We assemble floor-care appliances for a large household brand that reopens our price every January. It wants a lidar robot vacuum cleaner and mop to sell with the emptying dock it already has.

1. Volume is 60,000 a year. Factory cost is at most 95 dollars without the dock, and 3 % less each year.
2. It passes under furniture with 105 mm of clearance, turns on the spot between chair legs 400 mm apart, and weighs at most 3.7 kg empty.
3. It runs at 0.25 m/s or more, crosses 18 mm door sills, and never drives down a stair.
4. It sweeps and mops in one run: a 130 mm swath, 10 kPa at the fan, and 40 mm of reach beyond its rim into corners.
5. It holds 0.25 l of dust and 0.3 l of water, a load of 0.4 kg.
6. It has a 14.8 V battery and 70 W rated power, and runs 5 hours on its quietest setting.
7. The dock is fixed. It gives 24 V, 1.5 A through two contacts at the robot's rear, 124 mm apart and 58 mm above the floor. Its nozzle seals round an opening 54 x 22 mm, whose middle is 31 mm up.
8. It takes our existing mop carrier, which has two 8 mm pegs, 132 mm apart.
9. It feels furniture at the nose and front flanks, at under 5 N.
10. The owner clears hair, empties the dust and cleans the filter without tools. A service shop changes the battery with a screwdriver.
11. It meets IEC 60335-2-2.
12. We are an injection moulder with a hand assembly line. Our tool room builds moulds with side slides, but no lifters.

---

**What the brief fixes**

x runs forward and y left from the body's middle, z up from the floor. Loaded, the robot weighs 3.3 + 0.4 = 3.7 kg, or 36 N. Three cases size it: an 18 mm sill with a full tank, 10 kPa in thin ducts, and 5 hours on one battery.

**Fitting it between chair legs and under a sofa**

| Choice | Taken | Alternative, and why it loses |
|---|---|---|
| Plan | round, 340 mm | A square nose that turns within 400 mm is only 283 mm wide, with a fifth less plan area |
| Dust and water | side by side in one rear container | A flat 0.3 l tank under the dust box needs 17 mm over 17,600 mm². It would fill z 15 to 32 and cross the dock's nozzle at z 20 to 42 |
| Battery | four 21700 cells, 22.6 mm thick | Eight 18650 cells stand two deep, 37 mm. Fan (to x 60) and caster socket (from x 95) leave 35 mm |
| Wheel drive | brushed motor, moulded spur gears | Brushless hub motors need no gears, but need a costlier motor and driver at each wheel; the 95 dollars decide |

The height is one stack. The fan reaches z 45, the suction duct lies from 47 to 61.3, the scanner over it starts at 62 and its cap ends at 95. The deck elsewhere is at 80.

**Keeping the caster down**

The container hangs behind the axle, so a full tank unloads the front caster. I estimate the empty robot's centre of mass 29 mm ahead of the axle. The caster touches the floor 116 mm ahead of it.

- Full: (32.4 x 29 - 3.9 x 105) / 116 = 4.6 N on the caster.
- Starting at 2 m/s², with the centre of mass 40 mm up, takes off 3.7 x 2 x 40 / 116 = 2.6 N and leaves 2 N.
- Without ballast, only 2.1 N rests on the caster at a standstill, and that start lifts it.

So a 0.27 kg steel bar sits behind the caster's stem. It spends mass that the limit allows.

**Crossing the sill**

The bumper's underside is 19 mm up, so the sill passes beneath it. The chassis' nose ramp and a 30 degree skid on the caster holder lift the front. The underside then slides on the sill while the sprung arms, with 26 mm of drop, keep the tyres down. A 13 N spring on a 38.5 mm lever gives 13 x 38.5 / 57 = 8.8 N at the tyre; about 4 N is left at full drop.

| Drive | Needed | Available |
|---|---|---|
| Wheel, on carpet | 0.15 x 36 N x 0.035 / 2 = 0.09 N m | 4 mN m x 56.2 x 0.75 = 0.17 N m |
| Wheel, at the sill's edge | 17 N x 30.6 mm = 0.52 N m | 0.6 N m peak |
| Roller | carpet drag, to be measured | 0.05 N m, 2.6 N at the bristle tips |
| Side brush | bristle drag, to be measured | 0.03 N m, 0.35 N at the tips |

The peak puts 0.6 / 0.0176 = 34 N on the last pair of teeth. With 4.1 mm of contact, module 0.8 and a form factor of 0.3, that is about 35 MPa, which acetal and PA6 stand briefly. A stalled motor could give 20 mN m x 56.2 x 0.75 = 0.84 N m, or 49 MPa, so the motor bridges must limit the current to hold the 0.6 N m; that limit isn't set yet. The inboard wheel bearing lies 0.5 mm from the tyre's middle plane and carries nearly all the wheel's load.

**From floor to grille**

The 38 mm roller has 144 mm rows and a 155 x 32 mm suction opening. It floats on a deck hinged 56 mm ahead, 5 mm up and 1.5 mm down, so it follows carpet. A rubber bellows joins the deck to a bulkhead of the chassis, against which the container seals. Air then passes the pleated filter, the flat duct, the fan and a foam pad at the right grille. The filter hangs in a well under the container's lid, so one pull opens the dust chamber.

**Feeling furniture**

The bumper floats on two pegs in V-shaped windows. A push on a flank moves it 1.8 mm across and 1.25 mm back. The two microswitches face 40 degrees outboard and so feel both directions. Each spring has 0.14 N/mm and is squeezed 9 mm at the end of travel, 2.5 N for the pair.

**Pieces, materials and processes**

At 60,000 a year almost everything is moulded. Without lifters, each undercut in a hard plastic must be reached by a slide or by cavity and core shutting on leaning faces.

| Pieces | Material | Process, and what it asks |
|---|---|---|
| Chassis, upper shell, battery cover | PC-ABS V0 | moulded; flame-retardant because they enclose battery and board |
| Bumper and strip, top panel, turret cap | PC-ABS | moulded; one large slide forms the bumper's inside |
| Hoods, gear cases, deck, guard, ducts | ABS | moulded; shut-offs lean 3 degrees |
| Gears | acetal against PA6 | moulded; gates kept off the teeth |
| Container, base, lid | PC | moulded; base welded on with 0.3 mm energy directors |
| Windows | dark PC | moulded, bonded in rebates |
| Tyres, side brush arms | TPE | moulded over their hubs |
| Bellows, fan mount | EPDM | pressed and cured |
| Caster holder, idle cap, container latch | acetal | moulded |
| Gaskets | foam | die-cut |
| Springs | stainless steel 304 | coiled |
| Axles, caster stem | steel C10C | cold headed |
| Ballast | steel S235 | sawn bar, drilled |
| Charging contacts | brass C260 | stamped, nickel plated |

Plain ABS inside, where no enclosure needs V0, also serves the price.

**Bought units and wiring**

Scanner, fan with driver, motors, pump, sensors, battery and filter come as tested units. One main board lies over the battery, with sockets along its edges. Scanner and key leads have loops, so they plug in while the shell stands open. The battery's lead is long enough to plug in with the pack outside its bay. A sprung four-pole connector joins container and body.

**Assembly and service**

1. Most sensors, the caster and the ballast go into the chassis, then roller deck, wheel modules, side brush motor, fan and ducts.
2. The main board follows, then the shell with scanner and keys, closed by eight screws from below.
3. Bumper, battery and cover, top panel, roller, guard, side brush and container finish it.

The battery is under four screws. Finger latches free the roller guard, and the caster's roller snaps out. Two barbed fingers in the side brush's hub catch in a groove of its shaft. Each gives way by 0.3 mm at about 2.2 N, so a pull of some 8 N over the 45 degree barbs frees the brush.

**Check against the brief**

| Target | Verdict |
|---|---|
| 95 dollars, 3 % a year | not costed; served by brushed motors, plain ABS inside and a sawn ballast bar. Part prices, assembly time and the source of each year's 3 % have to be worked out before release |
| 105 mm clearance | met, 95 mm |
| Turn within 400 mm | met; it turns 5 mm behind its middle and sweeps 350 mm, the soft side brush apart |
| 3.7 kg empty | met by estimate, 3.3 kg |
| 0.25 m/s | met at rated voltage, 0.30 m/s; on a nearly empty battery, to be tested |
| 18 mm sill | to be tested; torque suffices, but grip relies on tread blocks catching the edge |
| Stairs | to be tested, ahead and in reverse, also with the mop carrier on. With cliff sensors in the front half alone, the robot could back down a stair onto someone, so two of the six look down 64 mm behind the axle, in line with the tyres. A stop from 0.30 m/s at 2 m/s² takes 0.3² / (2 x 2) = 0.022 m, which leaves 42 mm, or 0.14 s, for the controller to react |
| 130 mm swath | met, 144 mm |
| 40 mm reach | met, 56 mm |
| 10 kPa | missed as drawn, whatever the fan's rating says: at 28,000 rpm the 46 mm impeller's rim runs at 67 m/s, which gives at most 1.2 x 67² = 5,400 Pa. The blower must change to one well above 38,000 rpm, and its power be worked out anew; loss to the floor to be tested |
| Dust, water | met, about 0.30 and 0.33 l |
| 14.8 V, 70 W | battery met; the fan as drawn takes 45 W, and whether the faster one and the rest stay within 70 W is to be tested |
| 5 hours | to be tested; 75 Wh allows 15 W on average, and full power lasts about an hour |
| Dock | sizes met; sealing to be tested |
| Mop carrier | pegs fit, in 8.6 mm sockets 132 mm apart; their hold is to be tested |
| Touch under 5 N | springs take 2.5 N; with switches, to be tested |
| Care without tools, battery by screwdriver | met for roller, caster, dust, filter and battery, and for hair under the side brush: a screw there would ask the owner for a tool, so the brush snaps onto its shaft and pulls off by hand. Its hold on carpet is to be tested |
| IEC 60335-2-2 | to be tested |
| No lifters | met |

Two weak spots stay open. Only the lid and the bearings' shields keep dust out of the wheel gears; if a life test in dust wears them, the gear case needs a seal. The wheels have no brake beyond their shorted motors; if these don't give the 2 m/s² stop at a stair, the drive must brake actively or the robot go slower.

design.py (build123d, millimetres) builds the pieces and their assembly, and ends with product, the parts list, where each made piece names the folder of its shop programs. Its other words: bodies: what moves as one, the first standing still; joins: how the copies of a body hold; joints: a tree, each at 0 in the pose drawn; stops: copies that meet at the end of a range; couples: gears, screws, belts and cables; followers: pushed along until they touch; rolls: how it runs on the floor; springs: their two ends; cables: drawn only; order: each copy with the way it comes from, and how far; show: about six seconds of the product at work; along: threaded on before the wire is fixed; slings: cloth or cord fast to two bodies; limbs: a latch, tab or flap that bends as part of its piece; yearly: how many are made in a year; spec: the ratings, loads, sizes and flows of such a product; drives: what moves each axis; tools: tool points with their payload. Part 1 of 4:

FILE: design.py
"""Lidar robot vacuum and mop with a rear dust and water container. +x is forward, +y the robot's left."""
import math

from build123d import *


# ---------------------------------------------------------------- skin
R_LIP = 170  # over the bumper's lip
R_FOOT, Z_FOOT = 168, 16  # the side wall at its lower edge
LEAN = 2.5  # the side wall leans in
Z_UNDER, Z_DECK, Z_TOP = 10, 80, 95
WALL, SHELL, BUMPER_WALL, THIN = 2.5, 3, 2.3, 1.8  # chassis, shell and panel, bumper, small housings
DRAFT, SHUT = 0.6, 3  # on walls, and where the mould's halves shut on each other
COVE, ROOT, ROOT_S = 1.25, 1, 0.75  # radii of inside corners: between thick walls, at 2 mm walls and ribs, and at thin ones
Z_FLOOR = Z_UNDER + WALL
Z_SHELL = Z_DECK - SHELL  # the seam under the top panel
Z_CEILING = Z_SHELL - SHELL
R_PANEL = 153  # the panel's front half
SHOULDER = ((-9, 155.8), (-18.5, 170))  # where the rear half steps out behind the bumper
BROW_X, BROW_R, Z_SKIRT = 3, 155.7, 36.2  # the shell's inner wall behind the bumper
Z_FLANGE, R_RISER, R_FLANGE = 21.5, 148.3, 155.5  # the chassis' front rim, over the bumper strip
R_FLAT, R_REAR = 145, R_FOOT - SHELL - 0.3  # the floor's rear edge rises between these
RAMP_X, RAMP_R = -25, 153  # the climbing ramp is a cone about this place
GRILLE_ANGLE, GRILLE_COLUMNS = 112.8, ((-91, -66.3), (-63.6, -37.3))
GRILLE_ROWS, GRILLE_Z, GRILLE_PITCH, GRILLE_SLOT = 9, 27.2, 4.4, 2.2
PANEL_HOOKS = [(x, s * y) for x, y in ((-135, 55), (-29, 144), (95, 112)) for s in (1, -1)]
Z_HOOK, SHELL_GATE = 69, (-35, 0)
TOWERS = [(46, -60), (33, 63), (-17, 149), (-17, -149), (-82, 125), (-82, -125), (138, 55), (138, -55)]
Z_TOWER = 58
RIB = 2.2  # floor ribs: from, to, place across, top
RIBS_ALONG = [(93, 134, 55, 56), (93, 134, -55, 56), (93, 141, 38, 50), (93, 141, -38, 50), (2, 66, 16, 24), (2, 66, -38, 24), (2, 66, -60, 24), (2, 66, -76, 24),
              (37, 66, 63, 40), (-74.5, 26, 90, 46), (2, 10, -10, 21), (52, 66, -10, 21)]
RIBS_ACROSS = [(-86, 24, 2, 24), (-74, -31, 33, 21), (24, 62, 112, 50), (-62, -24, 112, 50), (90, 132, -64, 38), (-139, -100, -64, 38), (16, 57, 46, 24)]
BEACON_HOLES, Z_BEACON = (-38, -7, 7, 38), 71.5
LEAD_HOOKS, Z_LEAD_HOOK = [(x, y) for x in (-77, -110, -140) for y in BEACON_HOLES[::3]], 71.4  # keep the dock receivers' leads out of the container's way
WEIGHT, WEIGHT_AT, WEIGHT_SCREW_Y = (18, 128, 15), (104.5, 0, 37), 46.5  # steel ballast, which keeps the caster down under a full tank

# ---------------------------------------------------------------- screws
PILOT, CLEAR = 2.3, 3.3  # for thread-forming screws 2.9
PILOT_S, CLEAR_S, SINK_D = 1.75, 2.5, 4.3  # for thread-forming screws 2.2
PRESS = 0.04  # interference of steel pins in plastic
DIRECTOR = (0.3, 0.22, 30)  # the ridge of an ultrasonic weld, 60 degrees: its height, half its foot, and its flanks' lean

# ---------------------------------------------------------------- bumper
BUMP, SIDE_BUMP = 4, (1.25, 1.8)  # travel when struck ahead; back and across when struck on a flank
Z_STRIP, Z_BUMPER, Z_LIP = 19, 21.2, 27.5
BUMPER_END = ((-1, 152), (-6.8, 171))
LIP_FROM = 13.6
STRIP_R = 152.5
STRIP_SCREWS = [(163, a) for a in (5, 40, -40, 68, -68, 85, -85)]  # radius, angle
GUIDE_R, GUIDE_ANGLE, GUIDE_D = 158, 63, 3.6
NOSE_WINDOW = (0, -40, 40, 34.5, 69, 3)  # the way it faces; from and to, across; from z, to z; corner
SIDE_WINDOW = (-90, 3.7, 50, 33, 66.3, 4.5)
REBATE = 1.2
GATE_PEG = (45, 39, -155.5)  # x, z and tip of a peg behind the side window, which takes its gate
BUMP_SPRING_Y, BUMP_SPRING_Z, BUMP_SPRING_X = 21, 30.5, (145, 163)
BUMP_SWITCH, PUSHER_Y = (127, 68, 27, 40), (65, 75)  # x, y, z, and the way it faces: half outboard, to feel both nose and flank
SWITCH_PINS, SWITCH_T = 6.5, 5.8  # 13 x 6 lever microswitch
LEVER_HINGE, LEVER_LIFT, LEVER_L = (-5.4, 5.3), 19, 10.8

# ---------------------------------------------------------------- turret and keys
LIDAR_X, CAP_R, Z_SLIT = 27, 36, 88.5
LIDAR_HOLE = 39.7
CAP_TAB = -41.5  # the end of a tab on the cap's ring, which takes its gate
LIDAR_SCREW_R, Z_LIDAR_EAR, Z_CAP_EAR, Z_CAP_RING = 46, 66.4, 68, 68.8  # only the cap's ears seat on the scanner; its ring, with the gate, stands clear
LIDAR_TAIL = (47, 110)  # distance and bearing of its motor
KEY_X, KEY_L, KEY_W, KEY_PITCH = 101.3, 37, 16, 17
Z_KEY_BOARD, KEY_BOARD_T, KEY_SCREW_Y, KEY_SWITCH_H = 69, 1.2, 14.5, 5.1

# ---------------------------------------------------------------- wheel modules
AXLE, TYRE_D, TYRE_W, TYRE_Y = (-5, 35), 70, 20, 111  # x and z; size; half the track
TREAD_BLOCKS, RIM_D = 22, 61
PIVOT, DROP, EYE_R, ARM_PIN_Y = (52, 27.5), 26, 4.2, (95.7, 140.7)
WELL = [(34.5, 99.7), (34.5, 137), (-29, 137), (-29, 122.6), (-49, 122.6), (-49, 99.7)]
WHEEL_STAGES = [(0.5, 12, 48), (0.7, 12, 46), (0.8, 12, 44)]  # module, pinion, wheel
SHIFT = 0.35  # profile shift of all pinions, and minus that of all wheels
TRAIN_SLOPE = 10
CASE_Y, CASE_DEPTH = 122.3, 11.2  # the gear case's inboard face
CASE_R = (19.6, 13.6)  # inside, round the axle and the motor
LEVEL_A, LEVEL_B, FACE = 2.2, 6.7, 4.2  # the two gear planes above that face, and the teeth's width
GEAR_PIN_Z = (-3.2, 12.8)  # the pins are shut in between case and lid
HORN, HORN_R, SPRING_PEG_X, SPRING_Y, STUD_D = (52, 66), 4.5, -28.4, 129.3, 4.2
Z_STOP, Z_HOOD = 58.5, 73.6
HOOD_CUPS, Z_CUP = [(-55.5, 105), (-41.5, 131), (68, 94.5)], 20.5
DROP_SWITCH = (64.25, 111, 15, 180)
MOTOR_SCREW_R = 8.5  # 370 motor: two M3, 17 apart
THRUST = 0.3  # rings round the gear pins, which keep the gears' gates off the case

# ---------------------------------------------------------------- caster and side brush
CASTER_X, CASTER_D, TRAIL, CASTER_ROLLER_D, CASTER_ROLLER_W = 119, 48, 8, 26, 18
Z_DOME, Z_STEM_BOSS = 34, 44.5
BRUSH, BRUSH_PHASE, BRUSH_R, SLEEVE_R, HUB_D = (96, -102), 3, 86, 35, 30
ARM_Z, ARM_SLOPE = 10.7, 10  # where the arms' axes meet the brush axis; their fall
BRUSH_EARS, Z_BRUSH_MOTOR = (17, 43), 24.5  # radius and angle

# ---------------------------------------------------------------- roller module
ROLLER, ROLLER_D, ROLLER_MID, ROW_L = (-26, 19), 38, -7.5, 144
CORE_D, CHEVRON, BAR_Y = 18, 3.5, 37.5
MOUTH = (-65.4, -0.3, -97.5, 83.2)  # the opening in the chassis
SUCTION = (-42, -10, -86, 69)
LATCH_Y, LATCH_SPRING_Y, TONGUE_Y = 40, 47.5, 55  # the guard's finger latches, their springs and its front tongues, from the roller's middle
DECK_PIVOT, SINK, FLOAT = (30, 20), 1.5, 5.2  # the deck swings 1.5 mm down and 5 mm up
DECK_Y, TUNNEL_R, Z_SOLE = (-91.3, 69.5), 22.2, 6
ROLLER_STAGES, ROLLER_BEARINGS = [(0.8, 13, 48), (0.8, 13, 26)], (55, 12)  # stages; bearings of the two centre lines
DECK_LUGS = [(-44.5, 37.5), (-51.3, 12), (6, 17)]
OUTLET = (31, 19.7, 37.3, -50)  # half width, from z, to z, end
CRADLE_Y = (75, -94.3)
DECK_STOP = (-26, -30)  # deck, duct wall and a post of the shell meet in one line here
BULKHEAD, BULKHEAD_WINDOW = (-67.7, -65.4, 35.5, 44.4), (29, 21.5, 35.5)  # from x, to x, half width, top; half width, from z, to z

# ---------------------------------------------------------------- air path
FAN, FAN_R, Z_DUCT = (31, -10), 29, 47
FAN_OUTLET = (5, 21, -70, -54)
INLET_DUCT = [(-66.5, -32), (42, -32, 10), (52, -18, 10), (52, -2, 10), (42, 12, 10), (-12, 19, 10), (-40, 32, 10), (-66.5, 32)]
EXHAUST_DUCT = [(-65, -50, 5), (-65, -79, 10), (-74, -96, 10), (-74, -150), (-53, -150), (-53, -92, 10), (-38, -75, 10), (25, -75, 5), (25, -50, 5)]
Z_INLET_TOP, Z_EXHAUST_TOP, DUCT_WALL = 61.3, 70, 2
DUCT_CUPS, Z_DUCT_POST = [(56, 16), (33, -76), (-79.6, -112)], 25
FOAM_R, FOAM_T = 153.5, 6

# ---------------------------------------------------------------- battery, board, sensors
COVER = (62.5, 102.3, -69.5, 99.5)
COVER_SCREWS = [(99, y) for y in (-66, -19.5, 19.5, 93)]
BAY, Z_BAY = (67, 92, -66.5, 83.5), 56.5
LEAD_BAY, PLUG_BAY, Z_PLUG_BAY, PACK_PLUG = (76, 92, 78, 85.5), (76, 95.5, 78, 97.5), 35.5, (85.7, 93, 29)  # for the pack's lead and its plug
COVER_TABS = (-24, 40, 76)  # hold the cover's rear edge
PACK = (22.6, 145, 42.6)  # four 21700 cells, two long and two high
BOARD = [(68, -78), (123, -78), (130, -66), (130, 66), (123, 78), (68, 78)]
BOARD_HOLES, Z_BOARD, BOARD_T = [(88, -55), (88, 55), (119, 17), (119, -17)], 61.5, 1.6
PLUGS = {  # the main board's side-entry sockets: where the mouth lies on its edge, and the way it faces
    "left wheel": (68, 68, 180), "roller": (68, 54, 180), "lidar": (68, 42.5, 180), "speaker": (68, 24, 180), "blower": (68, -46, 180), "right wheel": (68, -68, 180),
    "battery": (85, 78, 90), "container": (98.5, 78, 90), "left sensors": (113, 78, 90), "dock": (83, -78, -90), "right sensors": (98, -78, -90), "side brush": (113, -78, -90),
    "left cliff": (130, 38, 0), "keys": (130, 14, 0), "obstacle": (130, 1, 0), "right cliff": (130, -10, 0),
    "left rear cliff": (72.5, 78, 90), "right rear cliff": (72.5, -78, -90)}
TALL_SOCKETS = [(77, 93, 60, 80), (66, 86, -56, -36)]  # the shell is thinned over the battery's and the blower's
KEY_BOARD, KEY_PLUG = (46, 40), (23, 14)
CLIFF_R, CLIFF_ANGLES, CLIFF_L, CLIFF_W = 151, (14.5, -14.5, 76, -76), 21, 6.4
REAR_CLIFFS = [(-69, 112), (-69, -112)]  # behind the tyres, for driving in reverse; they stand on the floor
CARPET, CARPET_D, Z_CARPET = (111, 75), 15, 17
SLEEVE_D, SLEEVE_WALL, SLEEVE_L = 18, 1.8, 8  # the carpet sensor's rubber seat
NOSE_SLOT = (146, 150.5, -16, 16)
PAD_RECESS = (104, 123, 30, 58)
SPEAKER_R, Z_SPEAKER = 149.55, 48  # behind the left grille
NOSE_SCREWS, Z_NOSE = [(136, 10), (136, -10)], 42
WALL_SCREWS, Z_WALL_SENSOR, WALL_SENSOR_ANGLE = [(-1, -148), (7, -148)], 38, -81

# ---------------------------------------------------------------- container
TANK = [(-70, -78), (-70, 78), (-104, 137), (-200, 137), (-200, -137), (-104, -137)]
Z_BASE, Z_WELD, Z_TANK, Z_RIM, TANK_WALL = 13, 15, 63, 66.6, 2
CHAMBER = [(-71, -75), (-71, 75), (-100, 75, 20), (-140.5, 38, 20), (-140.5, -38, 20), (-100, -75, 20)]
PORT = (27, 20, 42)  # half width, from z, to z
RECESS = (-151, 16, 48)  # for the latch: depth, half width, floor
CONTACT_ANGLE, CONTACT_Z, CONTACT_L, CONTACT_W, CONTACT_T = 22, 58.3, 24, 14, 0.4
LEDGE_Y, LEDGE_END = 96.3, (-88, 121)
LEVEL_TICKS, TICK_Y = (22, 28.5, 35, 41.5, 48), (85, 88.5)
Z_TANK_SEAM = 45
HATCH, HATCH_CORNER, Z_COLLAR, SEAL_GAP = (-113.7, -73.2, 55.2), 9, 64.8, 2.25  # the dust chamber's opening; the lid lifts out of it with the filter
Z_WELL, WELL_INSIDE, FRAME_INSET, HATCH_POST_Y = 43.5, 3.7, 6, 25  # the filter's well under the lid; insets are from the hatch's edge
INLET, VENT, GASKET_SQUEEZE = (28, 22, 35), (29, 51, 58), 1  # half width, from z, to z
LATCH_SCREWS = [(-125, 8), (-125, -8)]
SERVICE, SERVICE_ANGLE, SERVICE_SCREW = (-106, -82), 158, 10
MOP_SOCKETS = [(-91, 66), (-91, -66)]  # take the mop carrier, an accessory that isn't fitted
OUTLETS = [(-93, y) for y in (-41, 0, 41)]
PUMP, PUMP_LEADS, GROMMET_D, DRAIN_D = (-102, 87), 2.2, 5, 4.5
GLAND_D, GLAND_W, LEAD_IN = 6.8, 2.2, (1.4, 20)  # for the drain's O-ring 4.5 x 1.5; the length and angle of the bore's lead-in, to ISO 3601-2
FILLER, FILLER_D, TETHER, TAB_ANGLE = (-112, -92), 12, 24, 150
POGO_Y, POGO_HALF, POGO_H, POGO_CHEEK, POGO_PINS = 67, 6, 2.5, (-68.85, -66.95), (-4.5, -1.5, 1.5, 4.5)
TROUGH_RIB, GROMMET_CUP = 1.1, (9.6, 2.5)  # the leads' covered trough on the container's roof


# ================================================================ sizes worked out
def tan(degrees):
    return math.tan(math.radians(degrees))


def polar(r, degrees, centre=(0, 0)):
    return centre[0] + r * math.cos(math.radians(degrees)), centre[1] + r * math.sin(math.radians(degrees))


def skin(z):
    """Radius of the side wall at that height."""
    return R_FOOT - (z - Z_FOOT) * tan(LEAN)


def centres(stage):
    return stage[0] * (stage[1] + stage[2]) / 2


def swung(point, pivot, degrees):
    dx, dy = point[0] - pivot[0], point[1] - pivot[1]
    return polar(math.hypot(dx, dy), math.degrees(math.atan2(dy, dx)) + degrees, pivot)


GEAR_2 = polar(centres(WHEEL_STAGES[2]), TRAIN_SLOPE, AXLE)
GEAR_1 = polar(centres(WHEEL_STAGES[1]), TRAIN_SLOPE, GEAR_2)
WHEEL_MOTOR = polar(centres(WHEEL_STAGES[0]), TRAIN_SLOPE, GEAR_1)
CASE_EARS = [polar(CASE_R[0] + 2.5, 130, AXLE), polar(CASE_R[0] + 2.5, -105, AXLE), polar(CASE_R[1] + 2.5, 52, WHEEL_MOTOR)]
MID_GEAR = polar(centres(ROLLER_STAGES[1]), ROLLER_BEARINGS[0], ROLLER)
ROLLER_MOTOR = polar(centres(ROLLER_STAGES[0]), ROLLER_BEARINGS[1], MID_GEAR)
ROLLER_CASE = [(*ROLLER, 11.4), (*MID_GEAR, 20.4), (*ROLLER_MOTOR, 11.4), (*MID_GEAR, 20.4)]
ROLLER_EARS = [polar(22.9, 100, MID_GEAR), polar(13.9, -50, ROLLER_MOTOR), polar(13.9, 178, ROLLER)]
LIDAR_SCREWS = [polar(LIDAR_SCREW_R, a, (LIDAR_X, 0)) for a in (45, 135, 225, 315)]
SERVICE_SCREWS = [polar(s * SERVICE_SCREW, SERVICE_ANGLE, SERVICE) for s in (1, -1)]
BRUSH_SCREWS = [polar(s * BRUSH_EARS[0], BRUSH_EARS[1], BRUSH) for s in (1, -1)]
CLAMP_SCREWS = [(DECK_PIVOT[0] + s * 5.5, y) for y in CRADLE_Y for s in (1, -1)]
WEIGHT_SCREWS = [(WEIGHT_AT[0], s * WEIGHT_SCREW_Y) for s in (1, -1)]
BATTERY_ROOMS = [(BAY, Z_BAY), (LEAD_BAY, Z_BAY), (PLUG_BAY, Z_PLUG_BAY)]
Z_GLAND = (Z_BASE + LEAD_IN[0], Z_BASE + LEAD_IN[0] + GLAND_W)
SIDES = (1, -1)
CUT, KEEP = Mode.SUBTRACT, Mode.INTERSECT
UP, DOWN = (Align.CENTER, Align.CENTER, Align.MIN), (Align.CENTER, Align.CENTER, Align.MAX)


# ================================================================ moulded features
def outline(points, inset=0.0):
    """A face through corners (x, y) or (x, y, radius), drawn in by inset."""
    corners = [Vector(p[0], p[1]) for p in points]
    hand = math.copysign(1, sum(a.cross(b).Z for a, b in zip(corners, corners[1:] + corners[:1])))
    ends = []
    for k, corner in enumerate(corners):
        come, go = (corner - corners[k - 1]).normalized(), (corners[(k + 1) % len(corners)] - corner).normalized()
        turn = math.atan2(come.cross(go).Z, come.dot(go)) * hand
        inward = Vector(-(come + go).Y, (come + go).X).normalized() * hand
        corner = corner + inward * (inset / math.cos(turn / 2))
        r = max(points[k][2] - math.copysign(1, turn) * inset, 0.2) if len(points[k]) > 2 and points[k][2] else 0
        back = r * abs(math.tan(turn / 2))
        ends.append((corner - come * back, corner + inward * math.copysign(r / math.cos(turn / 2) - r, turn), corner + go * back))
    edges = []
    for (start, middle, end), after in zip(ends, ends[1:] + ends[:1]):
        if (end - start).length > 1e-6:
            edges.append(Edge.make_three_point_arc(start, middle, end))
        edges.append(Edge.make_line(end, after[0]))
    return Face(Wire(edges))


def wrapped(circles, inset=0.0):
    """The face that a string shuts in round circles (x, y, r), taken anticlockwise."""
    circles = [(x, y, r - inset) for x, y, r in circles]
    pairs = list(zip(circles, circles[1:] + circles[:1]))
    leave = [math.degrees(math.atan2(b[1] - a[1], b[0] - a[0]) - math.acos((a[2] - b[2]) / math.dist(a[:2], b[:2]))) for a, b in pairs]
    edges = []
    for k, (a, b) in enumerate(pairs):
        sweep = (leave[k] - leave[k - 1]) % 360
        edges.append(Edge.make_three_point_arc(*[polar(a[2], leave[k - 1] + sweep * f, a) for f in (0, 0.5, 1)]))
        edges.append(Edge.make_line(polar(a[2], leave[k], a), polar(b[2], leave[k], b)))
    return Face(Wire(edges))


def drafted(face_of, shape, z0, z1, draft, on, inset):
    """Extrusion from z0 to z1 that narrows toward z1."""
    ends = [on.offset(z) * face_of(shape, inset + d) for z, d in ((z0, 0), (z1, abs(z1 - z0) * tan(draft)))]
    if not draft:
        return Solid.extrude(ends[0], on.z_dir * (z1 - z0))
    return Solid.make_loft([f.outer_wire() for f in ends], ruled=True)


def prism(points, z0, z1, draft=DRAFT, on=Plane.XY, inset=0.0):
    return drafted(outline, points, z0, z1, draft, on, inset)


def lobe(circles, z0, z1, draft=DRAFT, on=Plane.XY, inset=0.0):
    return drafted(wrapped, circles, z0, z1, draft, on, inset)


def slab(x0, x1, y0, y1, z0, z1, r=0, draft=DRAFT, on=Plane.XY, inset=0.0):
    return prism([(x0, y0, r), (x1, y0, r), (x1, y1, r), (x0, y1, r)], z0, z1, draft, on, inset)


def shut_window(x0, x1, y0, y1, z, z0, z1):
    """An opening in which the mould's halves shut on each other: it has these sizes at z, and narrows from z0 toward z1."""
    return slab(x0, x1, y0, y1, z0, z1, draft=SHUT, inset=-abs(z - z0) * tan(SHUT))


def tapered(points, z0, z1, draft=DRAFT, inset=0.0):
    """An upward extrusion with draft, whose sides are true planes and cones for fillets to run on."""
    anticlockwise = points if outline(points).normal_at().Z > 0 else points[::-1]
    return Solid.extrude_taper(Pos(0, 0, z0) * outline(anticlockwise, inset), (0, 0, z1 - z0), draft)


def oval(centre, length, width, angle, z0, z1, draft=DRAFT, on=Plane.XY):
    return lobe([(*polar(s * (length - width) / 2, angle, centre), width / 2) for s in SIDES], z0, z1, draft, on)


def post(centre, d, z0, z1, draft=DRAFT, on=Plane.XY):
    """A round boss or cored hole, d across at z0."""
    base = Plane(on.from_local_coords((centre[0], centre[1], z0)), x_dir=on.x_dir, z_dir=on.z_dir * math.copysign(1, z1 - z0))
    high = abs(z1 - z0)
    return Solid.make_cone(d / 2, d / 2 - high * tan(draft), high, base) if draft else Solid.make_cylinder(d / 2, high, base)


def hole(centre, d, z0, z1, on=Plane.XY):
    return post(centre, d, z0, z1, 0, on)


def turned(profile, centre=(0, 0), start=180, arc=360):
    """Revolves corners (r, z) or (r, z, radius) about an upright axis."""
    return Pos(*centre) * Rot(0, 0, start) * Solid.revolve(Plane.XZ * outline(profile), arc, Axis.Z)


def coved(foot, rim, ceiling, blend, centre=(0, 0), start=180):
    """A round room, from its wall's foot over the rim (r, z) to a ceiling of more corners; at the rim they meet in a conic blend."""
    wall, top = (Vector(rim) + (Vector(p) - Vector(rim)).normalized() * blend for p in (foot, ceiling[0]))
    section = Wire([*Wire.make_polygon([top, *ceiling, (0, foot[1]), foot, wall], close=False).edges(), Edge.make_bezier(wall, rim, top)])
    return Pos(*centre) * Rot(0, 0, start) * Solid.revolve(Plane.XZ * Face(section), 360, Axis.Z)


def drum(z0, z1, under=0.0):
    """What lies inside the side wall's face, or so far under it."""
    return turned([(0, z0), (skin(z0) - under, z0), (skin(z1) - under, z1), (0, z1)], start=0)


def sunk(centre, z0, z1):
    """Countersunk hole for a 2.2 screw whose head lies at z0."""
    way = math.copysign(1, z1 - z0)
    return turned([(0, z0), (SINK_D / 2, z0), (SINK_D / 2, z0 + 0.25 * way), (CLEAR_S / 2, z0 + 1.15 * way), (CLEAR_S / 2, z1), (0, z1)], centre)


def seat(centre, d, z0, z1):
    """A bearing's seat: easy at its mouth, tight further in."""
    return post(centre, d + PRESS, z0, z1, 0.75)


def director(points, inset, z, way):
    """A weld's energy director along a line so far inside these corners. It is drawn as moulded, and melts into the other face"""
    high, half, lean = DIRECTOR
    return prism(points, z, z + high * way, lean, inset=inset - half) - prism(points, z + high * way, z, lean, inset=inset + 0.05)


def inside_corners(part):
    """The edges at which two faces meet in a sharp hollow corner."""
    first, corners = {}, ShapeList()
    for face in part.faces():
        for edge in face.edges():
            normal = face.normal_at(edge @ 0.5)
            if edge in first and normal.cross(first[edge]).dot(edge % 0.5) < -0.6:
                corners.append(edge)
            first[edge] = normal
    return corners


def level(edges, *heights):
    """Those that lie flat at one of these heights."""
    return ShapeList(e for e in edges if any(abs((e @ 0).Z - z) + abs((e @ 0.5).Z - z) < 0.01 for z in heights))


def upright(edges):
    return ShapeList(e for e in edges if abs((e % 0.5).Z) > 0.95)


def domed(solid, r):
    """With the rim of its top face rounded."""
    return solid.fillet(r, solid.faces().sort_by(Axis.Z)[-1].edges())


def radial(angle):
    """Plane with x along the rim, y up and z outward."""
    return Plane((0, 0, 0), x_dir=(*polar(1, angle + 90), 0), z_dir=(*polar(1, angle), 0))


def handed(points, side):
    return [(p[0], side * p[1], *p[2:]) for p in points]


def teeth(module, count, shift):
    """Involute spur teeth, 20 degrees, with backlash for moulding; one tooth lies on +x."""
    pitch, pressure = module * count / 2, math.radians(20)
    base, tip, root = pitch * math.cos(pressure), pitch + module * (1 + shift), pitch - module * (1.25 - shift)
    thick = module * (math.pi / 2 + 2 * shift * math.tan(pressure) - 0.12) - 0.02
    roll = lambda a: math.tan(a) - a
    half = lambda r: math.degrees(thick / (2 * pitch) + roll(pressure) - roll(math.acos(min(base / r, 1))))
    low = max(base, root)
    flank = (low, low + 0.45 * (tip - low), tip)
    edges = []
    for k in range(count):
        at, after = 360 * k / count, 360 * (k + 1) / count
        edges += [Edge.make_three_point_arc(*[polar(r, at - half(r)) for r in flank]), Edge.make_line(polar(tip, at - half(tip)), polar(tip, at + half(tip))),
                  Edge.make_three_point_arc(*[polar(r, at + half(r)) for r in flank[::-1]])]
        gap = [polar(r, a) for r, a in ((low, at + half(low)), (root, at + half(low)), (root, after - half(low)), (low, after - half(low)))]
        edges += [Edge.make_line(a, b) for a, b in zip(gap, gap[1:]) if math.dist(a, b) > 1e-6]
    return Face(Wire(edges))


def meshed(phase, stage, bearing):
    """The angle of a wheel whose pinion stands at phase; bearing points from the pinion to the wheel."""
    return bearing + 180 - (180 - (bearing - phase) * stage[1]) / stage[2]


# ================================================================ body
def chassis_front(under=0.0, top=Z_SKIRT - 0.2):
    """The chassis' front half as a solid, or the room that lies so far inside it."""
    z0, z1, lean, room = Z_UNDER + under, Z_FLANGE + under, 0.25 if under else -0.25, under == WALL
    with BuildPart() as front:
        add(turned([(0, z0), (R_RISER - 1.6 - 0.88 * under, z0), (R_RISER - 0.88 * under, z1, 0 if under else ROOT_S), (R_FLANGE - under, z1, COVE if room else 0), (R_FLANGE - under + lean, top), (0, top)]))
        r = RAMP_R - 0.25 * under
        add(turned([(0, z0 - 1), (r - 2.1, z0 - 1), (r + 21.4, z0 + 10), (200, z0 + 10), (200, top + 1), (0, top + 1)], (RAMP_X, 0)), mode=KEEP)
        if room:
            fillet(front.edges().filter_by(lambda edge: edge.length > 20 and (edge @ 0.5).Z < z1 - 1 and abs(math.hypot(*tuple(edge @ 0.5)[:2]) - R_RISER + WALL) < 1.5), COVE)
    return front.part


def chassis_rear(under=0.0, top=22):
    """The chassis' rear half as a solid, or the room that lies so far inside it."""
    z0, rim = Z_UNDER + under, R_REAR
    if under:
        return turned([(0, z0), (R_FLAT - 0.15 * under, z0), (rim - 0.15 * under, Z_FOOT + under), (175, Z_FOOT + under), (175, top), (0, top)], start=0)
    return turned([(0, z0), (R_FLAT, z0), (rim, Z_FOOT), (skin(top) - SHELL - 0.3, top), (0, top)], start=0)


def cliff_places():
    return [(polar(CLIFF_R, a), a + 90) for a in CLIFF_ANGLES]


def cliff_notches(inset=0.0):
    return [Rot(0, 0, a) * slab(CLIFF_R - 4.4, CLIFF_R - 1.5, -2.5, 2.5, 9, Z_FLANGE - 1.5 - inset, inset=inset) for a in CLIFF_ANGLES]


def guide_places():
    return [polar(GUIDE_R, s * GUIDE_ANGLE) for s in SIDES]


def guide_window(at, z0, z1, inset=0.0):
    """The room of a bumper peg: its V centres the bumper, and turns a push on the flank into one to the rear as well."""
    (x, y), (back, aside), r = at, SIDE_BUMP, GUIDE_D / 2
    return lobe([(x, y, r), (x - back, y + aside, r), (x - BUMP, y, r), (x - back, y - aside, r)], z0, z1, inset=inset)


def switch_point(place, side, ahead=0.0, aside=0.0):
    """So far ahead of a switch's pins, and so far along them."""
    x, y = polar(aside, place[3] + 90, polar(ahead, place[3], place))
    return x, side * y


def switch_pins(place, side):
    return [switch_point(place, side, 0, s * SWITCH_PINS / 2) for s in SIDES]


def cover_slots():
    return [slab(COVER[0], BAY[0] + 1, y - 5.6, y + 5.6, Z_UNDER + 1, 17, draft=SHUT) for y in COVER_TABS]


def bulkhead_window():
    half, z0, z1 = BULKHEAD_WINDOW
    return slab(-half, half, z0, z1, BULKHEAD[0] - 1, BULKHEAD[1] + 1, r=2, draft=1, on=Plane.YZ)


def make_chassis():
    (sx, sy), z0 = SHOULDER[0], Z_UNDER + 1
    with BuildPart() as rear:
        add(chassis_rear())
        add(prism([(sx, -R_FLANGE), (sx, R_FLANGE), (sx - 3.8, R_FLANGE), (-23.8, 172), (-200, 172), (-200, -172), (-23.8, -172), (sx - 3.8, -R_FLANGE)], 23, 9), mode=KEEP)
    with BuildPart() as rear_room:
        add(chassis_rear(WALL - 0.5, 40))  # the framing brings the floor to its thickness
        add(slab(-200, sx - WALL, -180, 180, 41, 9), mode=KEEP)
    with BuildPart() as inside:  # all that stands on the floor is trimmed to this
        add([chassis_front(1, 70), rear.part & chassis_rear(1, 22), drum(21, 70, SHELL + 0.4) & slab(-200, sx - 1, -180, 180, 20, 71, draft=0)])
    with BuildPart() as framing:  # the floor with the walls, ribs and towers that stiffen it
        add([hole((0, 0), 2 * R_LIP + 20, z0, Z_FLOOR), tapered(box_corners(*COVER, 4), z0, Z_FLOOR + 1.5, inset=-1.5)])
        r0, r1, rise = R_FLAT - 2, R_LIP + 2, (Z_FOOT - Z_UNDER) / (R_REAR - R_FLAT)
        add(turned([(r0, z0), (r0, Z_FLOOR), (r1, Z_FLOOR + (r1 - r0) * rise), (r1, z0)], start=80, arc=200))
        add([post(at, 11.6, z0, Z_TOWER) for at in TOWERS] + [post(at, 6.4, z0, Z_DUCT_POST) for at in DUCT_CUPS])
        add([tapered(box_corners(*BAY, 2), z0, Z_BAY + WALL, inset=-2.4), post((CASTER_X, 0), CASTER_D + 5, z0, Z_DOME + WALL), post(FAN, 44.4, z0, 22)])
        bay_wall = [(-69.3, BULKHEAD[2]), (-69.3, 78.2), (-101.5, 134), (-99.1, 135.4), (-66.5, 78.9), (-66.5, BULKHEAD[2])]
        add([prism(handed(bay_wall, s), z0, Z_TANK, 0.5) for s in SIDES])
        add(Rot(0, 0, -GRILLE_ANGLE) * tapered(box_corners(FOAM_R - 2.2, FOAM_R + 0.2, -14, 14, 0), z0, 40))  # carries the exhaust's foam
        add(Rot(0, 0, GRILLE_ANGLE) * tapered(box_corners(FOAM_R - 2.75, FOAM_R + 0.3, -18, 18, 0), z0, Z_SPEAKER + 12, 0.5))  # carries the loudspeaker and its gasket
        add([tapered(box_corners(x0, x1, y - RIB / 2, y + RIB / 2, 0), z0, top) for x0, x1, y, top in RIBS_ALONG]
            + [tapered(box_corners(x - RIB / 2, x + RIB / 2, y0, y1, 0), z0, top) for y0, y1, x, top in RIBS_ACROSS])
        corners = inside_corners(framing.part)
        roots = corners.filter_by(lambda edge: Z_FLOOR - 0.1 < (edge @ 0.5).Z < Z_FLANGE - 1 and not upright([edge]))
        fillet(upright(corners).filter_by(lambda edge: edge.length > 3) + roots, ROOT)
        add([post((CASTER_X, 0), 9.4, Z_DOME, Z_STEM_BOSS)] + [post(at, 7, Z_DOME, Z_BOARD) for at in BOARD_HOLES if at[0] > BAY[1]] + [post(at, 5.2, Z_DOME, Z_NOSE) for at in NOSE_SCREWS])
        fillet(level(framing.edges(Select.LAST), Z_DOME + WALL), ROOT)
        add(Rot(0, 0, GRILLE_ANGLE) * slab(140, 160, -10.5, 10.5, Z_SPEAKER + 13, Z_SPEAKER - 10, draft=4), mode=CUT)
        add(slab(WEIGHT_AT[0] - WEIGHT[0] / 2, WEIGHT_AT[0] + WEIGHT[0] / 2, -WEIGHT[1] / 2, WEIGHT[1] / 2, Z_BOARD, WEIGHT_AT[2], inset=-0.5), mode=CUT)
        add(inside.part, mode=KEEP)
    with BuildPart() as standing:
        add([slab(*room, z0, top + WALL, r=2, inset=-2.4) for room, top in BATTERY_ROOMS[1:]])
        add([post(at, 6.4, z0, WEIGHT_AT[2]) for at in WEIGHT_SCREWS])
        x, half = NOSE_SLOT[0], NOSE_SLOT[3] + 1  # the nose slot's rear wall runs into the caster's dome
        add(prism([(x + 0.5, -half), (x + 0.5, half), (x - 2, half), (x - 4, 10), (x - 4, -10), (x - 2, -half)], z0, Z_FLANGE + WALL))
        add(turned([(0, z0), (24.4, z0), (24.4, Z_FLOOR), (22.9, Z_FLOOR, WALL), (17.5, 18), (0, 18)], BRUSH))
        add([post(at, 5.4, z0, Z_BRUSH_MOTOR) for at in BRUSH_SCREWS])
        add([post(at, 5.2, z0, 19.5) for at in COVER_SCREWS])
        add([oval(at, CLIFF_L + 3.8, CLIFF_W + 3.8, a, z0, 33) for at, a in cliff_places()])
        add([oval(at, CLIFF_L + 3.8, CLIFF_W + 3.8, 90, z0, Z_DUCT_POST - 1) for at in REAR_CLIFFS])
        add(post(CARPET, SLEEVE_D + 4, z0, Z_CARPET + SLEEVE_L))
        add([post(at, 6.4, z0, Z_CUP) for s in SIDES for at in handed(HOOD_CUPS, s)])
        add([post(at, 5.6, Z_BAY if at[0] < BAY[1] else Z_DOME, Z_BOARD) for at in BOARD_HOLES if at[0] < BAY[1]])
        add([post(at, 4.8, z0, Z_WALL_SENSOR) for at in WALL_SCREWS])
        for y in CRADLE_Y:  # bearings of the roller deck
            add(oval((DECK_PIVOT[0], y), 15.8, 4.8, 0, z0, DECK_PIVOT[1] + 2.1))
        for s in SIDES:
            for place in (DROP_SWITCH, BUMP_SWITCH):
                add(oval(switch_point(place, s), 11, 3.4, s * place[3] + 90, z0, place[2]))
            add([slab(PIVOT[0] - RIB / 2, PIVOT[0] + RIB / 2, s * y, s * (y + way * deep), z0, PIVOT[1] + 2) for y, way, deep in ((ARM_PIN_Y[0] - 0.4, -1, 2.4), (ARM_PIN_Y[1] + 0.7, 1, 4.5))])  # keep the arm's pin in
            y = s * BUMP_SPRING_Y  # seat of a bumper spring
            add([slab(BUMP_SPRING_X[0] - 2.2, BUMP_SPRING_X[0] + 0.2, y - 5, y + 5, z0, 35), slab(BUMP_SPRING_X[0] - 1, 154, y - 1, y + 1, z0, BUMP_SPRING_Z - 3.1)])
            add([slab(BUMP_SPRING_X[0] - 1, BUMP_SPRING_X[0] + 3, y + k * 3, y + k * 4.6, z0, 34) for k in SIDES])
        add(slab(*BULKHEAD[:2], -BULKHEAD[2] - 2, BULKHEAD[2] + 2, z0, BULKHEAD[3], draft=0.5))
        add([slab(*POGO_CHEEK, POGO_Y + s * (POGO_HALF + 0.1), POGO_Y + s * (POGO_HALF + 4), Z_TANK - 1, Z_TANK + POGO_H, draft=0) for s in SIDES])  # the spring-pin connector's seat
        add(inside.part, mode=KEEP)
    with BuildPart() as chassis:
        add([chassis_front(), rear.part])
        add([chassis_front(WALL, 40), rear_room.part], mode=CUT)
        add(standing.part)
        add([guide_window(at, Z_FLANGE, Z_FLANGE + WALL, -1.8) for at in guide_places()])
        add([guide_window(at, Z_FLANGE, Z_SKIRT - 0.2, -2.3) & post((0, 0), 2 * R_FLANGE - 1, Z_FLANGE, Z_SKIRT) for at in guide_places()])
        add([hole(at, 1.9, place[2] - 1, place[2] + 3) for s in SIDES for place in (DROP_SWITCH, BUMP_SWITCH) for at in switch_pins(place, s)])
        add(framing.part)
        add([prism(TANK, 9, 70, 0, inset=-0.69), bulkhead_window(),  # the container's bay
             slab(*MOUTH, 9, 15, r=3, draft=0), *[prism([(*p, 3 if k != 3 else 1) for k, p in enumerate(handed(WELL, s))], 9, 16, 0) for s in SIDES], slab(*NOSE_SLOT, 9, 26, r=0.5),
             *[domed(slab(*room, 9, top, r=2), COVE) for room, top in BATTERY_ROOMS], slab(*COVER, 9, Z_UNDER + THIN, r=4, draft=0),
             Pos(*PACK_PLUG[:2]) * slab(-6.6, 6.6, -3.1, 3.1, Z_PLUG_BAY - 1, Z_PLUG_BAY + 3, r=0.5, draft=0),  # the battery's socket snaps in
             *cover_slots(), *[slab(COVER[0] - 4, COVER[0] + 1, y - 5.4, y + 5.4, 16, Z_FLOOR) for y in COVER_TABS]], mode=CUT)
        ledge = [(-76, LEDGE_Y), (-108, LEDGE_Y), (-125, LEDGE_Y + 3, 2), (-108, 115, 6), LEDGE_END]  # the container slides on these, past their flared ends
        add([*[prism(handed(ledge, s), Z_BASE - 0.1 - WALL, Z_BASE - 0.1, 0) for s in SIDES],
             *[post(at, 5, Z_BAY + 0.5, Z_BAY - 1.3, 10) for at in BOARD_HOLES if at[0] < BAY[1]]])  # keep the screws' tips from the cells
        riser = hole((0, 0), 2 * R_RISER + 0.2, 9, Z_FLANGE)  # the cliff sensors sit on its top
        pad = [(PAD_RECESS[0], PAD_RECESS[2], 2), (PAD_RECESS[1], PAD_RECESS[2], 2), (PAD_RECESS[1] - 4, PAD_RECESS[3], 2), (PAD_RECESS[0], PAD_RECESS[3], 2)]
        add([domed(post((CASTER_X, 0), CASTER_D, 9, Z_DOME), COVE), turned([(0, 9), (22, 9), (16.2, 15.5, COVE), (0, 15.5)], BRUSH), *[post(at, 8.6, 9, Z_TOWER - WALL) for at in TOWERS],
             *[oval(at, CLIFF_L + 0.4, CLIFF_W + 0.4, a, 37, Z_FLANGE - 1, 0.5) - riser for at, a in cliff_places()], *cliff_notches(),  # a notch behind each window
             *[oval(at, CLIFF_L + 0.4, CLIFF_W + 0.4, 90, Z_DUCT_POST, Z_FLOOR, 0.5) for at in REAR_CLIFFS], *[oval(at, 13, 4.6, 90, 9, Z_FLOOR + 1) for at in REAR_CLIFFS],  # seats and windows
             post(CARPET, SLEEVE_D + 0.1, Z_CARPET + 9, Z_CARPET, 0.5), post(FAN, 40.2, 23, Z_FLOOR), *[guide_window(at, Z_SKIRT, Z_FLANGE - 1, -0.16) for at in guide_places()],
             *[prism(handed(pad, s), 9, Z_UNDER + 0.5, 0) for s in SIDES],
             *[slab(149, 160, s * BUMP_SPRING_Y - 4.6, s * BUMP_SPRING_Y + 4.6, 37, BUMP_SPRING_Z - 3.1) for s in SIDES],
             *[slab(131, 150, s * (PUSHER_Y[0] - 2.8), s * (PUSHER_Y[1] + 3), 37, BUMP_SWITCH[2]) for s in SIDES],
             *[slab(DECK_PIVOT[0] - 2.15, DECK_PIVOT[0] + 2.15, y - 3, y + 3, 23, DECK_PIVOT[1] - 2.05) for y in CRADLE_Y]], mode=CUT)
        add([hole((CASTER_X, 0), 5.2, Z_DOME - 1, Z_STEM_BOSS + 1), hole(BRUSH, 9.2, 15, 19), post(CARPET, CARPET_D - 1.5, 9, Z_CARPET + 1),
             *[Pos(*FAN) * Rot(0, 0, 45 + 90 * k) * slab(15, 24, -7, 7, 23, Z_FLOOR) for k in range(4)],  # let the blower's cooling air by
             *[post(at, 3.6, Z_DOME - 1, 55) for at in BOARD_HOLES if at[0] > BAY[1]]], mode=CUT)
        add([*[hole(at, CLEAR, 50, 60) for at in TOWERS], *[hole(at, PILOT, Z_CUP + 1, Z_FLOOR) for s in SIDES for at in handed(HOOD_CUPS, s)],
             *[hole(at, PILOT, 26, Z_FLOOR + 0.5) for at in DUCT_CUPS], *[hole(at, PILOT, WEIGHT_AT[2] + 1, Z_FLOOR + 1) for at in WEIGHT_SCREWS],
             *[hole(at, PILOT_S, 9, 20) for at in COVER_SCREWS], *[hole(at, PILOT_S, 25, 18) for at in BRUSH_SCREWS], *[hole(at, PILOT_S, 23, 14) for at in CLAMP_SCREWS],
             *[hole(at, PILOT_S, 62, 56 if at[0] < BAY[1] else 54) for at in BOARD_HOLES],
             *[hole(at, PILOT_S, 43, 30) for at in NOSE_SCREWS], *[hole(at, PILOT_S, 39, 24) for at in WALL_SCREWS]], mode=CUT)
    return chassis.part


def make_counterweight():
    with BuildPart() as weight:
        Box(*WEIGHT, align=UP)
        add([hole((0, s * WEIGHT_SCREW_Y), CLEAR, -1, WEIGHT[2] + 1) for s in SIDES], mode=CUT)
    return weight.part


def behind_shoulders():
    (x0, y0), (x1, y1) = SHOULDER
    return [(x0, -y0), (x0, y0), (x1, y1), (x1, 190), (-200, 190), (-200, -190), (x1, -190), (x1, -y1)]


def shell_notches():
    """Where the shell's walls stop short: container, chassis rim, nose sensor and wall sensor."""
    x, y = SHOULDER[0][0] + 2, R_FLANGE + 0.4
    rim = [(-14, -y), (-14, y), (x, y), (0, 240), (240, 240), (240, -240), (0, -240), (x, -y)]
    tank = [(x if x > -200 else -240, y) for x, y in TANK]
    return [prism(tank, Z_FOOT - 1, Z_RIM + 0.5, inset=-0.6), prism(rim, Z_SKIRT, Z_FOOT - 1, -SHUT),
            slab(140, 240, -34, 34, Z_SKIRT - 1, 66, draft=SHUT), slab(-6, 44, -240, -135, Z_SKIRT - 1, 62, draft=SHUT)]


def grille_slots(side):
    return [slab(x0, x1, z - GRILLE_SLOT / 2, z + GRILLE_SLOT / 2, -side * 170, -side * (math.sqrt(160 ** 2 - x0 ** 2)), on=Plane.XZ)
            for x0, x1 in GRILLE_COLUMNS for z in (GRILLE_Z + k * GRILLE_PITCH for k in range(GRILLE_ROWS))]


def lead_windows():
    """The room over each lead hook, up through the shell."""
    return [slab(x - 3.2, x + 3.2, y - 2.6, y + 1.9, Z_LEAD_HOOK, Z_DECK, draft=-SHUT) for x, y in LEAD_HOOKS]

def make_upper_shell():
    with BuildPart() as body:
        add(drum(Z_FOOT, Z_SHELL))
        add(prism(behind_shoulders(), Z_FOOT - 3, Z_DECK), mode=KEEP)
        add(turned([(0, Z_FOOT), (BROW_R + 0.65, Z_FOOT), (BROW_R, Z_SHELL - 0.6), (BROW_R - 0.6, Z_SHELL), (0, Z_SHELL)], (BROW_X, 0)))  # its bevel clears the bumper's cove
    with BuildPart() as hollow:  # wall and ceiling meet in a cove
        low = Z_FOOT - SHELL
        add(coved((skin(low) - SHELL, low), (skin(Z_CEILING) - SHELL, Z_CEILING), [(0, Z_CEILING)], SHELL / 2, start=0))
        add(prism(behind_shoulders(), Z_FOOT - 3, Z_DECK, inset=SHELL), mode=KEEP)
        fillet(upright(hollow.edges()).filter_by(lambda edge: abs(edge.center().Y) > 160), SHELL / 2)
        add(coved((BROW_R + 0.65 - SHELL, low), (BROW_R - SHELL, Z_CEILING), [(0, Z_CEILING)], SHELL / 2, (BROW_X, 0)))
    z0 = Z_CEILING + 0.5
    with BuildPart() as shell:
        add(body.part)
        add(hollow.part, mode=CUT)
        add(shell_notches(), mode=CUT)
        for s in SIDES:  # the grille's slots run on as shallow flutes
            rows = [GRILLE_Z + k * GRILLE_PITCH for k in range(GRILLE_ROWS)]
            add([turned([(skin(z) - 0.5, z - 1.2), (172, z - 1.6), (172, z + 1.6), (skin(z) - 0.5, z + 1.2)], start=s * GRILLE_ANGLE - (15 if s > 0 else 13), arc=28) for z in rows], mode=CUT)
            add(grille_slots(s), mode=CUT)
        add([hole((y, Z_BEACON), 1.6, -170, -156, Plane.YZ) for y in BEACON_HOLES], mode=CUT)
        # bosses and ribs
        add([post(at, 7.2, z0, Z_TOWER) for at in TOWERS] + [post(at, 6.2, z0, Z_CAP_EAR + 2) for at in LIDAR_SCREWS])
        add([post((KEY_X, s * KEY_SCREW_Y), 5, z0, Z_KEY_BOARD + KEY_BOARD_T) for s in SIDES])
        lead_in = prism([(-90, Z_SHELL), (-90, Z_TANK), (-109, Z_TANK), (-119, Z_RIM + 0.5), (-119, Z_SHELL)], -110, 110, 0, Plane.XZ)
        add([slab(-118, -92, s * 104, s * 105.8, z0, Z_TANK + 0.3) & lead_in for s in SIDES])  # hold the container down
        add(slab(*POGO_CHEEK, POGO_Y - 5, POGO_Y + 5, z0, Z_TANK + POGO_H + 0.1))  # holds the spring-pin connector in its seat
        add(post(DECK_STOP, 6.4, z0, Z_INLET_TOP + 0.2))
        add(post(DECK_STOP, 3, Z_SHELL + 1, Z_INLET_TOP + 2.2), mode=CUT)
        add([slab(x, x + 1.5, -y, y, z0, 71) for x, y in ((-95, 104.5), (-128, 93), (-58, 45))] + [slab(-150, -57, s * 24, s * 25.5, z0, 71) for s in SIDES])
        add([slab(-130, -55, y - 2.4, y + 2.4, 70, Z_CEILING) for y in BEACON_HOLES[::3]], mode=CUT)
        fillet(level(inside_corners(shell.part), Z_CEILING).filter_by(lambda edge: abs(edge.center().Y) < 140), ROOT_S)
        add([slab(-157.1, -152, y - 3.2, y + 3.2, Z_CEILING - 2, Z_CEILING, draft=0) for y in BEACON_HOLES[::3]], mode=CUT)
        add([slab(-158, -153.5, y + s * 3.02, y + s * 4.6, z0, 69.5, draft=0.5) for y in BEACON_HOLES[::3] for s in SIDES])  # seats of the dock receivers
        for x, y in LEAD_HOOKS:
            add([slab(x - 2.5, x + 2.5, y + 1.8, y + 3.4, z0, Z_LEAD_HOOK - 1.4), slab(x - 2.4, x + 2.4, y - 1.8, y + 2.4, Z_LEAD_HOOK, Z_LEAD_HOOK - 1.4, draft=0)])
        add(lead_windows() + [slab(*room, Z_CEILING - 1, Z_CEILING + 0.9, r=2) for room in TALL_SOCKETS], mode=CUT)
        add([slab(x - 5.5, x + 5.5, y + math.copysign(0.95, y), y + math.copysign(2.6, y), z0, Z_HOOK) for x, y in PANEL_HOOKS])
        add([slab(x - 4.5, x + 4.5, y - math.copysign(2, y), y + math.copysign(0.95, y), Z_CEILING - 1, Z_DECK, draft=0) for x, y in PANEL_HOOKS], mode=CUT)
        add([hole((LIDAR_X, 0), 2 * LIDAR_HOLE, 72, Z_DECK), oval((KEY_X, 0), KEY_L + 0.4, KEY_W + 0.4, 0, 72, Z_DECK, 0)], mode=CUT)
        add([hole(at, PILOT, Z_TOWER - 1, 68) for at in TOWERS] + [post(at, 4, Z_SHELL + 1, 67) for at in TOWERS], mode=CUT)
        add([hole(at, PILOT, 69, Z_DECK) for at in LIDAR_SCREWS] + [hole((KEY_X, s * KEY_SCREW_Y), PILOT_S, 69, Z_DECK) for s in SIDES], mode=CUT)
    return shell.part


def make_top_panel():
    edge = lambda r: turned([(0, Z_SHELL), (r, Z_SHELL), (r - 0.1, Z_DECK, 1.8), (0, Z_DECK)], start=0)
    with BuildPart() as panel:
        add(edge(skin(Z_SHELL)))
        add(prism(behind_shoulders(), Z_SHELL - 1, Z_DECK + 1, 0, inset=0.68), mode=KEEP)
        add(turned([(0, Z_SHELL), (R_PANEL, Z_SHELL), (R_PANEL - 0.1, Z_DECK - 0.4), (R_PANEL - 0.6, Z_DECK), (0, Z_DECK)]))
        add(turned([(0, 76), (LIDAR_HOLE + 0.3, 76), (LIDAR_HOLE + 0.3, Z_DECK - 1.2), (LIDAR_HOLE + 5.3, Z_DECK + 0.8), (0, Z_DECK + 0.8)], (LIDAR_X, 0)), mode=CUT)
        add(oval((KEY_X, 0), KEY_L + 0.4, KEY_W + 0.4, 0, 76, 81, 0), mode=CUT)
        add(prism([(-170, -8.5), (-22, -8.5, 20), (-8, -16), (-8, 16), (-22, 8.5, 20), (-170, 8.5)], Z_DECK - 0.3, Z_DECK + 1, 0), mode=CUT)  # sunk band behind the turret
        add(slab(KEY_X + 15, 160, -0.55, 0.55, Z_DECK - 0.3, Z_DECK + 1, draft=0), mode=CUT)  # line ahead of the keys
        add(post(SHELL_GATE, 9, Z_SHELL, Z_SHELL + 0.6, 45), mode=CUT)  # clears the shell's gate
        for x, y in PANEL_HOOKS:  # snap hooks
            s = math.copysign(1, y)
            hook = [(-0.8, Z_SHELL + 0.5), (-0.7, Z_HOOK - 2.4), (0.3, Z_HOOK - 2.4), (1.6, Z_HOOK - 0.6), (1.6, Z_HOOK - 0.05), (0.7, Z_HOOK - 0.05), (0.8, Z_SHELL + 0.5)]
            add(prism([(y + s * u, z) for u, z in hook], x - 4, x + 4, 0, Plane.YZ) & slab(x - 4, x + 4, y - 5, y + 5, Z_DECK, 60))
    return panel.part


def make_turret_cap():
    z0, r = Z_CAP_EAR, CAP_R
    with BuildPart() as cap:
        with BuildSketch(Plane.XZ):
            add(outline([(0, Z_TOP), (30, Z_TOP, 0.6), (30.6, Z_TOP - 0.8), (r - 0.1, Z_TOP - 1.1, 2), (r, Z_SLIT), (r - 2, Z_SLIT), (r - 2.1, Z_TOP - 2.7, 1), (0, Z_TOP - 2.4)]))
            add(outline([(r + 0.9, Z_CAP_RING), (r + 3.4, Z_CAP_RING), (r + 3.2, Z_DECK - 0.6, 0.8), (r + 0.7, Z_DECK - 0.6)]))
        revolve(axis=Axis.Z)
        leg = [(r - 2, Z_SLIT + 1), (r - 1.8, Z_DECK - 0.6), (r + 1.2, Z_DECK - 3), (r + 1.6, Z_DECK - 0.6), (r, Z_SLIT), (r - 0.5, Z_SLIT + 1)]
        add([turned(leg, start=a - 4.5, arc=9) for a in (60, 180, 300)])
        ears = [(x - LIDAR_X, y) for x, y in LIDAR_SCREWS]
        ear = prism([(r + 2, -4), (LIDAR_SCREW_R + 4, -4, 3.5), (LIDAR_SCREW_R + 4, 4, 3.5), (r + 2, 4)], z0, z0 + 2, 0)
        add([Rot(0, 0, math.degrees(math.atan2(y, x))) * ear for x, y in ears])
        add(slab(CAP_TAB, -r - 2, -3, 3, Z_CAP_RING, Z_CAP_RING + 2.4, draft=0))
        add([hole(at, CLEAR, z0 - 1, z0 + 3) for at in ears], mode=CUT)
    return cap.part


def make_key_pad():
    z0 = Z_KEY_BOARD + KEY_BOARD_T
    with BuildPart() as pad:
        add(oval((0, 0), KEY_L, KEY_W, 0, Z_CEILING - 1, Z_DECK + 0.3))
        fillet(pad.edges().group_by(Axis.Z)[-1], 0.5)
        add(oval((0, 0), KEY_L + 3, KEY_W + 3, 0, z0, Z_CEILING))  # skirt, nipped between board and shell
        add([oval((0, 0), KEY_L, KEY_W, 0, z0 - 1, Z_CEILING - 1.2), oval((0, 0), KEY_L - 2.6, KEY_W - 2.6, 0, z0, Z_DECK - 1.2)], mode=CUT)
        add([post((s * KEY_PITCH / 2, 0), 4.5, Z_DECK - 1, z0 + KEY_SWITCH_H + 0.15, 2) for s in SIDES])
    return pad.part


def make_key_board():
    with BuildPart() as board:
        with BuildSketch():
            RectangleRounded(*KEY_BOARD, 2)
            with Locations((0, KEY_SCREW_Y), (0, -KEY_SCREW_Y)):
                Circle(2.4 / 2, mode=CUT)
        extrude(amount=KEY_BOARD_T)
    return board.part


def make_main_board():
    with BuildPart() as board:
        with BuildSketch():
            add(outline(BOARD))
            with Locations(*BOARD_HOLES):
                Circle(2.4 / 2, mode=CUT)
        extrude(amount=BOARD_T)
    return board.part


def make_battery_cover():
    with BuildPart() as cover:
        add(slab(*COVER, Z_UNDER, Z_UNDER + THIN, r=4, draft=0, inset=0.25))
        add(slab(*BAY, Z_UNDER + 1, Z_FLOOR + 1.8, r=2, inset=0.6))  # rim that enters the bay
        add(slab(*BAY, Z_FLOOR + 2, Z_UNDER + THIN, r=2, inset=1.9), mode=CUT)
        x, z = COVER[0] + 0.25, Z_FLOOR + 0.1  # tabs that lie on the chassis' floor
        tab = [(x, Z_UNDER + 1), (x + 3.5, Z_UNDER + 1), (x + 3.3, z + 1.7), (x - 3, z + 1.7), (x - 3, z), (x, z)]
        add([prism(tab, -y - 5, -y + 5, 0, Plane.XZ) for y in COVER_TABS])
        add([hole((CASTER_X, 0), CASTER_D + 0.4, 9, 16)] + [sunk(at, Z_UNDER, Z_FLOOR) for at in COVER_SCREWS], mode=CUT)
    return cover.part


# ================================================================ bumper
def ahead_of_ends():
    (x0, y0), (x1, y1) = BUMPER_END
    return [(200, -190), (200, 190), (x1, 190), (x1, y1), (x0, y0), (x0, -y0), (x1, -y1), (x1, -190)]


def window_frame(window, inset):
    return slab(*window[1:5], 172, 145, r=window[5], draft=0, on=radial(window[0]), inset=inset)


def bumper_room():
    """The inside of the bumper; its ends run out straight, for the slide."""
    r0, r1, z1 = skin(Z_BUMPER) - BUMPER_WALL, skin(Z_SHELL) - BUMPER_WALL, Z_SHELL + 0.1
    with BuildPart() as room:
        add(coved((r0 + 0.04, Z_BUMPER - 1), (r1, z1), [(150, z1 + 0.4), (0, z1 + 0.4)], 1.5))
        add(prism([(-r0 - 0.3, Z_BUMPER - 1), (r0 + 0.3, Z_BUMPER - 1), (r1 + 0.3, z1 + 0.2), (-r1 - 0.3, z1 + 0.2)], -20, 8, 1, Plane.YZ))
    return room.part


def make_bumper():
    with BuildPart() as lip:
        add(turned([(160, Z_BUMPER), (R_LIP, Z_BUMPER), (R_LIP - 0.2, Z_LIP - 0.5, 1), (160, Z_LIP + 1.5)]))
        add(slab(LIP_FROM, 200, -200, 200, Z_BUMPER, 40, draft=3), mode=KEEP)
    with BuildPart() as fittings:
        for r, a in STRIP_SCREWS:  # lugs for the strip's screws
            x, y = polar(r, a)
            add(lobe([(x, y, 2.5), (x + 36, y, 3)], Z_BUMPER, Z_BUMPER + 7, 0) & slab(y - 9, y + 9, Z_BUMPER - 5, Z_BUMPER + 7, x + 40, x - 3, draft=0.8, on=Plane.YZ))
        for s in SIDES:
            reach = LEVER_HINGE[1] + LEVER_L * math.sin(math.radians(LEVER_LIFT)) + 0.35  # the pusher's slanted end stands just off the lever's tip
            ahead = prism([switch_point(BUMP_SWITCH, s, *at) for at in ((reach, -30), (50, -30), (50, 30), (reach, 30))], 20, 40, 0)
            add(slab(s * PUSHER_Y[0], s * PUSHER_Y[1], BUMP_SWITCH[2] + 1.7, BUMP_SWITCH[2] + 4.1, 156, BUMP_SWITCH[0], on=Plane.YZ) & ahead)
            add(slab(s * 6 - 0.8, s * 6 + 0.8, 25, 33, 166, R_FLANGE - 0.15 + BUMP, on=Plane.YZ))  # meets the chassis' rim at the end of the travel
            at = (s * BUMP_SPRING_Y, BUMP_SPRING_Z)
            add([post(at, 7, 166, BUMP_SPRING_X[1], on=Plane.YZ), post(at, 4.4, 165, BUMP_SPRING_X[1] - 5, 3, Plane.YZ)])
        add(drum(Z_BUMPER - 1, Z_DECK, 1.3), mode=KEEP)
    with BuildPart() as bumper:
        add([turned([(0, Z_BUMPER), (skin(Z_BUMPER), Z_BUMPER), (skin(Z_DECK), Z_DECK, 1.8), (0, Z_DECK)]), lip.part])
        add(bumper_room(), mode=CUT)
        inner = R_PANEL + 2.5  # the top flange leaves the panel a gap that is widest at the nose
        add(turned([(0, 70), (inner, 70), (inner, Z_DECK - 1.3), (inner + 4.8, Z_DECK + 0.5), (0, Z_DECK + 0.5)], (2.3, 0)), mode=CUT)
        add(prism(ahead_of_ends(), Z_STRIP, Z_DECK + 1, 1.2), mode=KEEP)
        add(fittings.part)
        fillet(inside_corners(bumper.part).filter_by(lambda edge: edge.length > 8 and PUSHER_Y[0] < abs(edge.center().Y) < PUSHER_Y[1] and edge.center().Z > Z_LIP), ROOT)  # the pushers' roots
        outside = drum(20, 79, REBATE)
        for window in (NOSE_WINDOW, SIDE_WINDOW):
            add([window_frame(window, 2.3) & turned([(160, 30), (175, 30), (175, 75), (158, 75)]), window_frame(window, -0.15) - outside], mode=CUT)
        _, y0, y1, z0, z1, _ = NOSE_WINDOW  # it lies in a shallow scoop
        add(slab(y0 - 12, y1 + 12, z0 - 0.8, z1 + 1.2, 172, 150, r=4, draft=0, on=radial(0)) - drum(20, 79, 0.5), mode=CUT)
        add([hole(polar(*at), PILOT_S, Z_BUMPER - 1, Z_BUMPER + 6.4) for at in STRIP_SCREWS], mode=CUT)
    return bumper.part
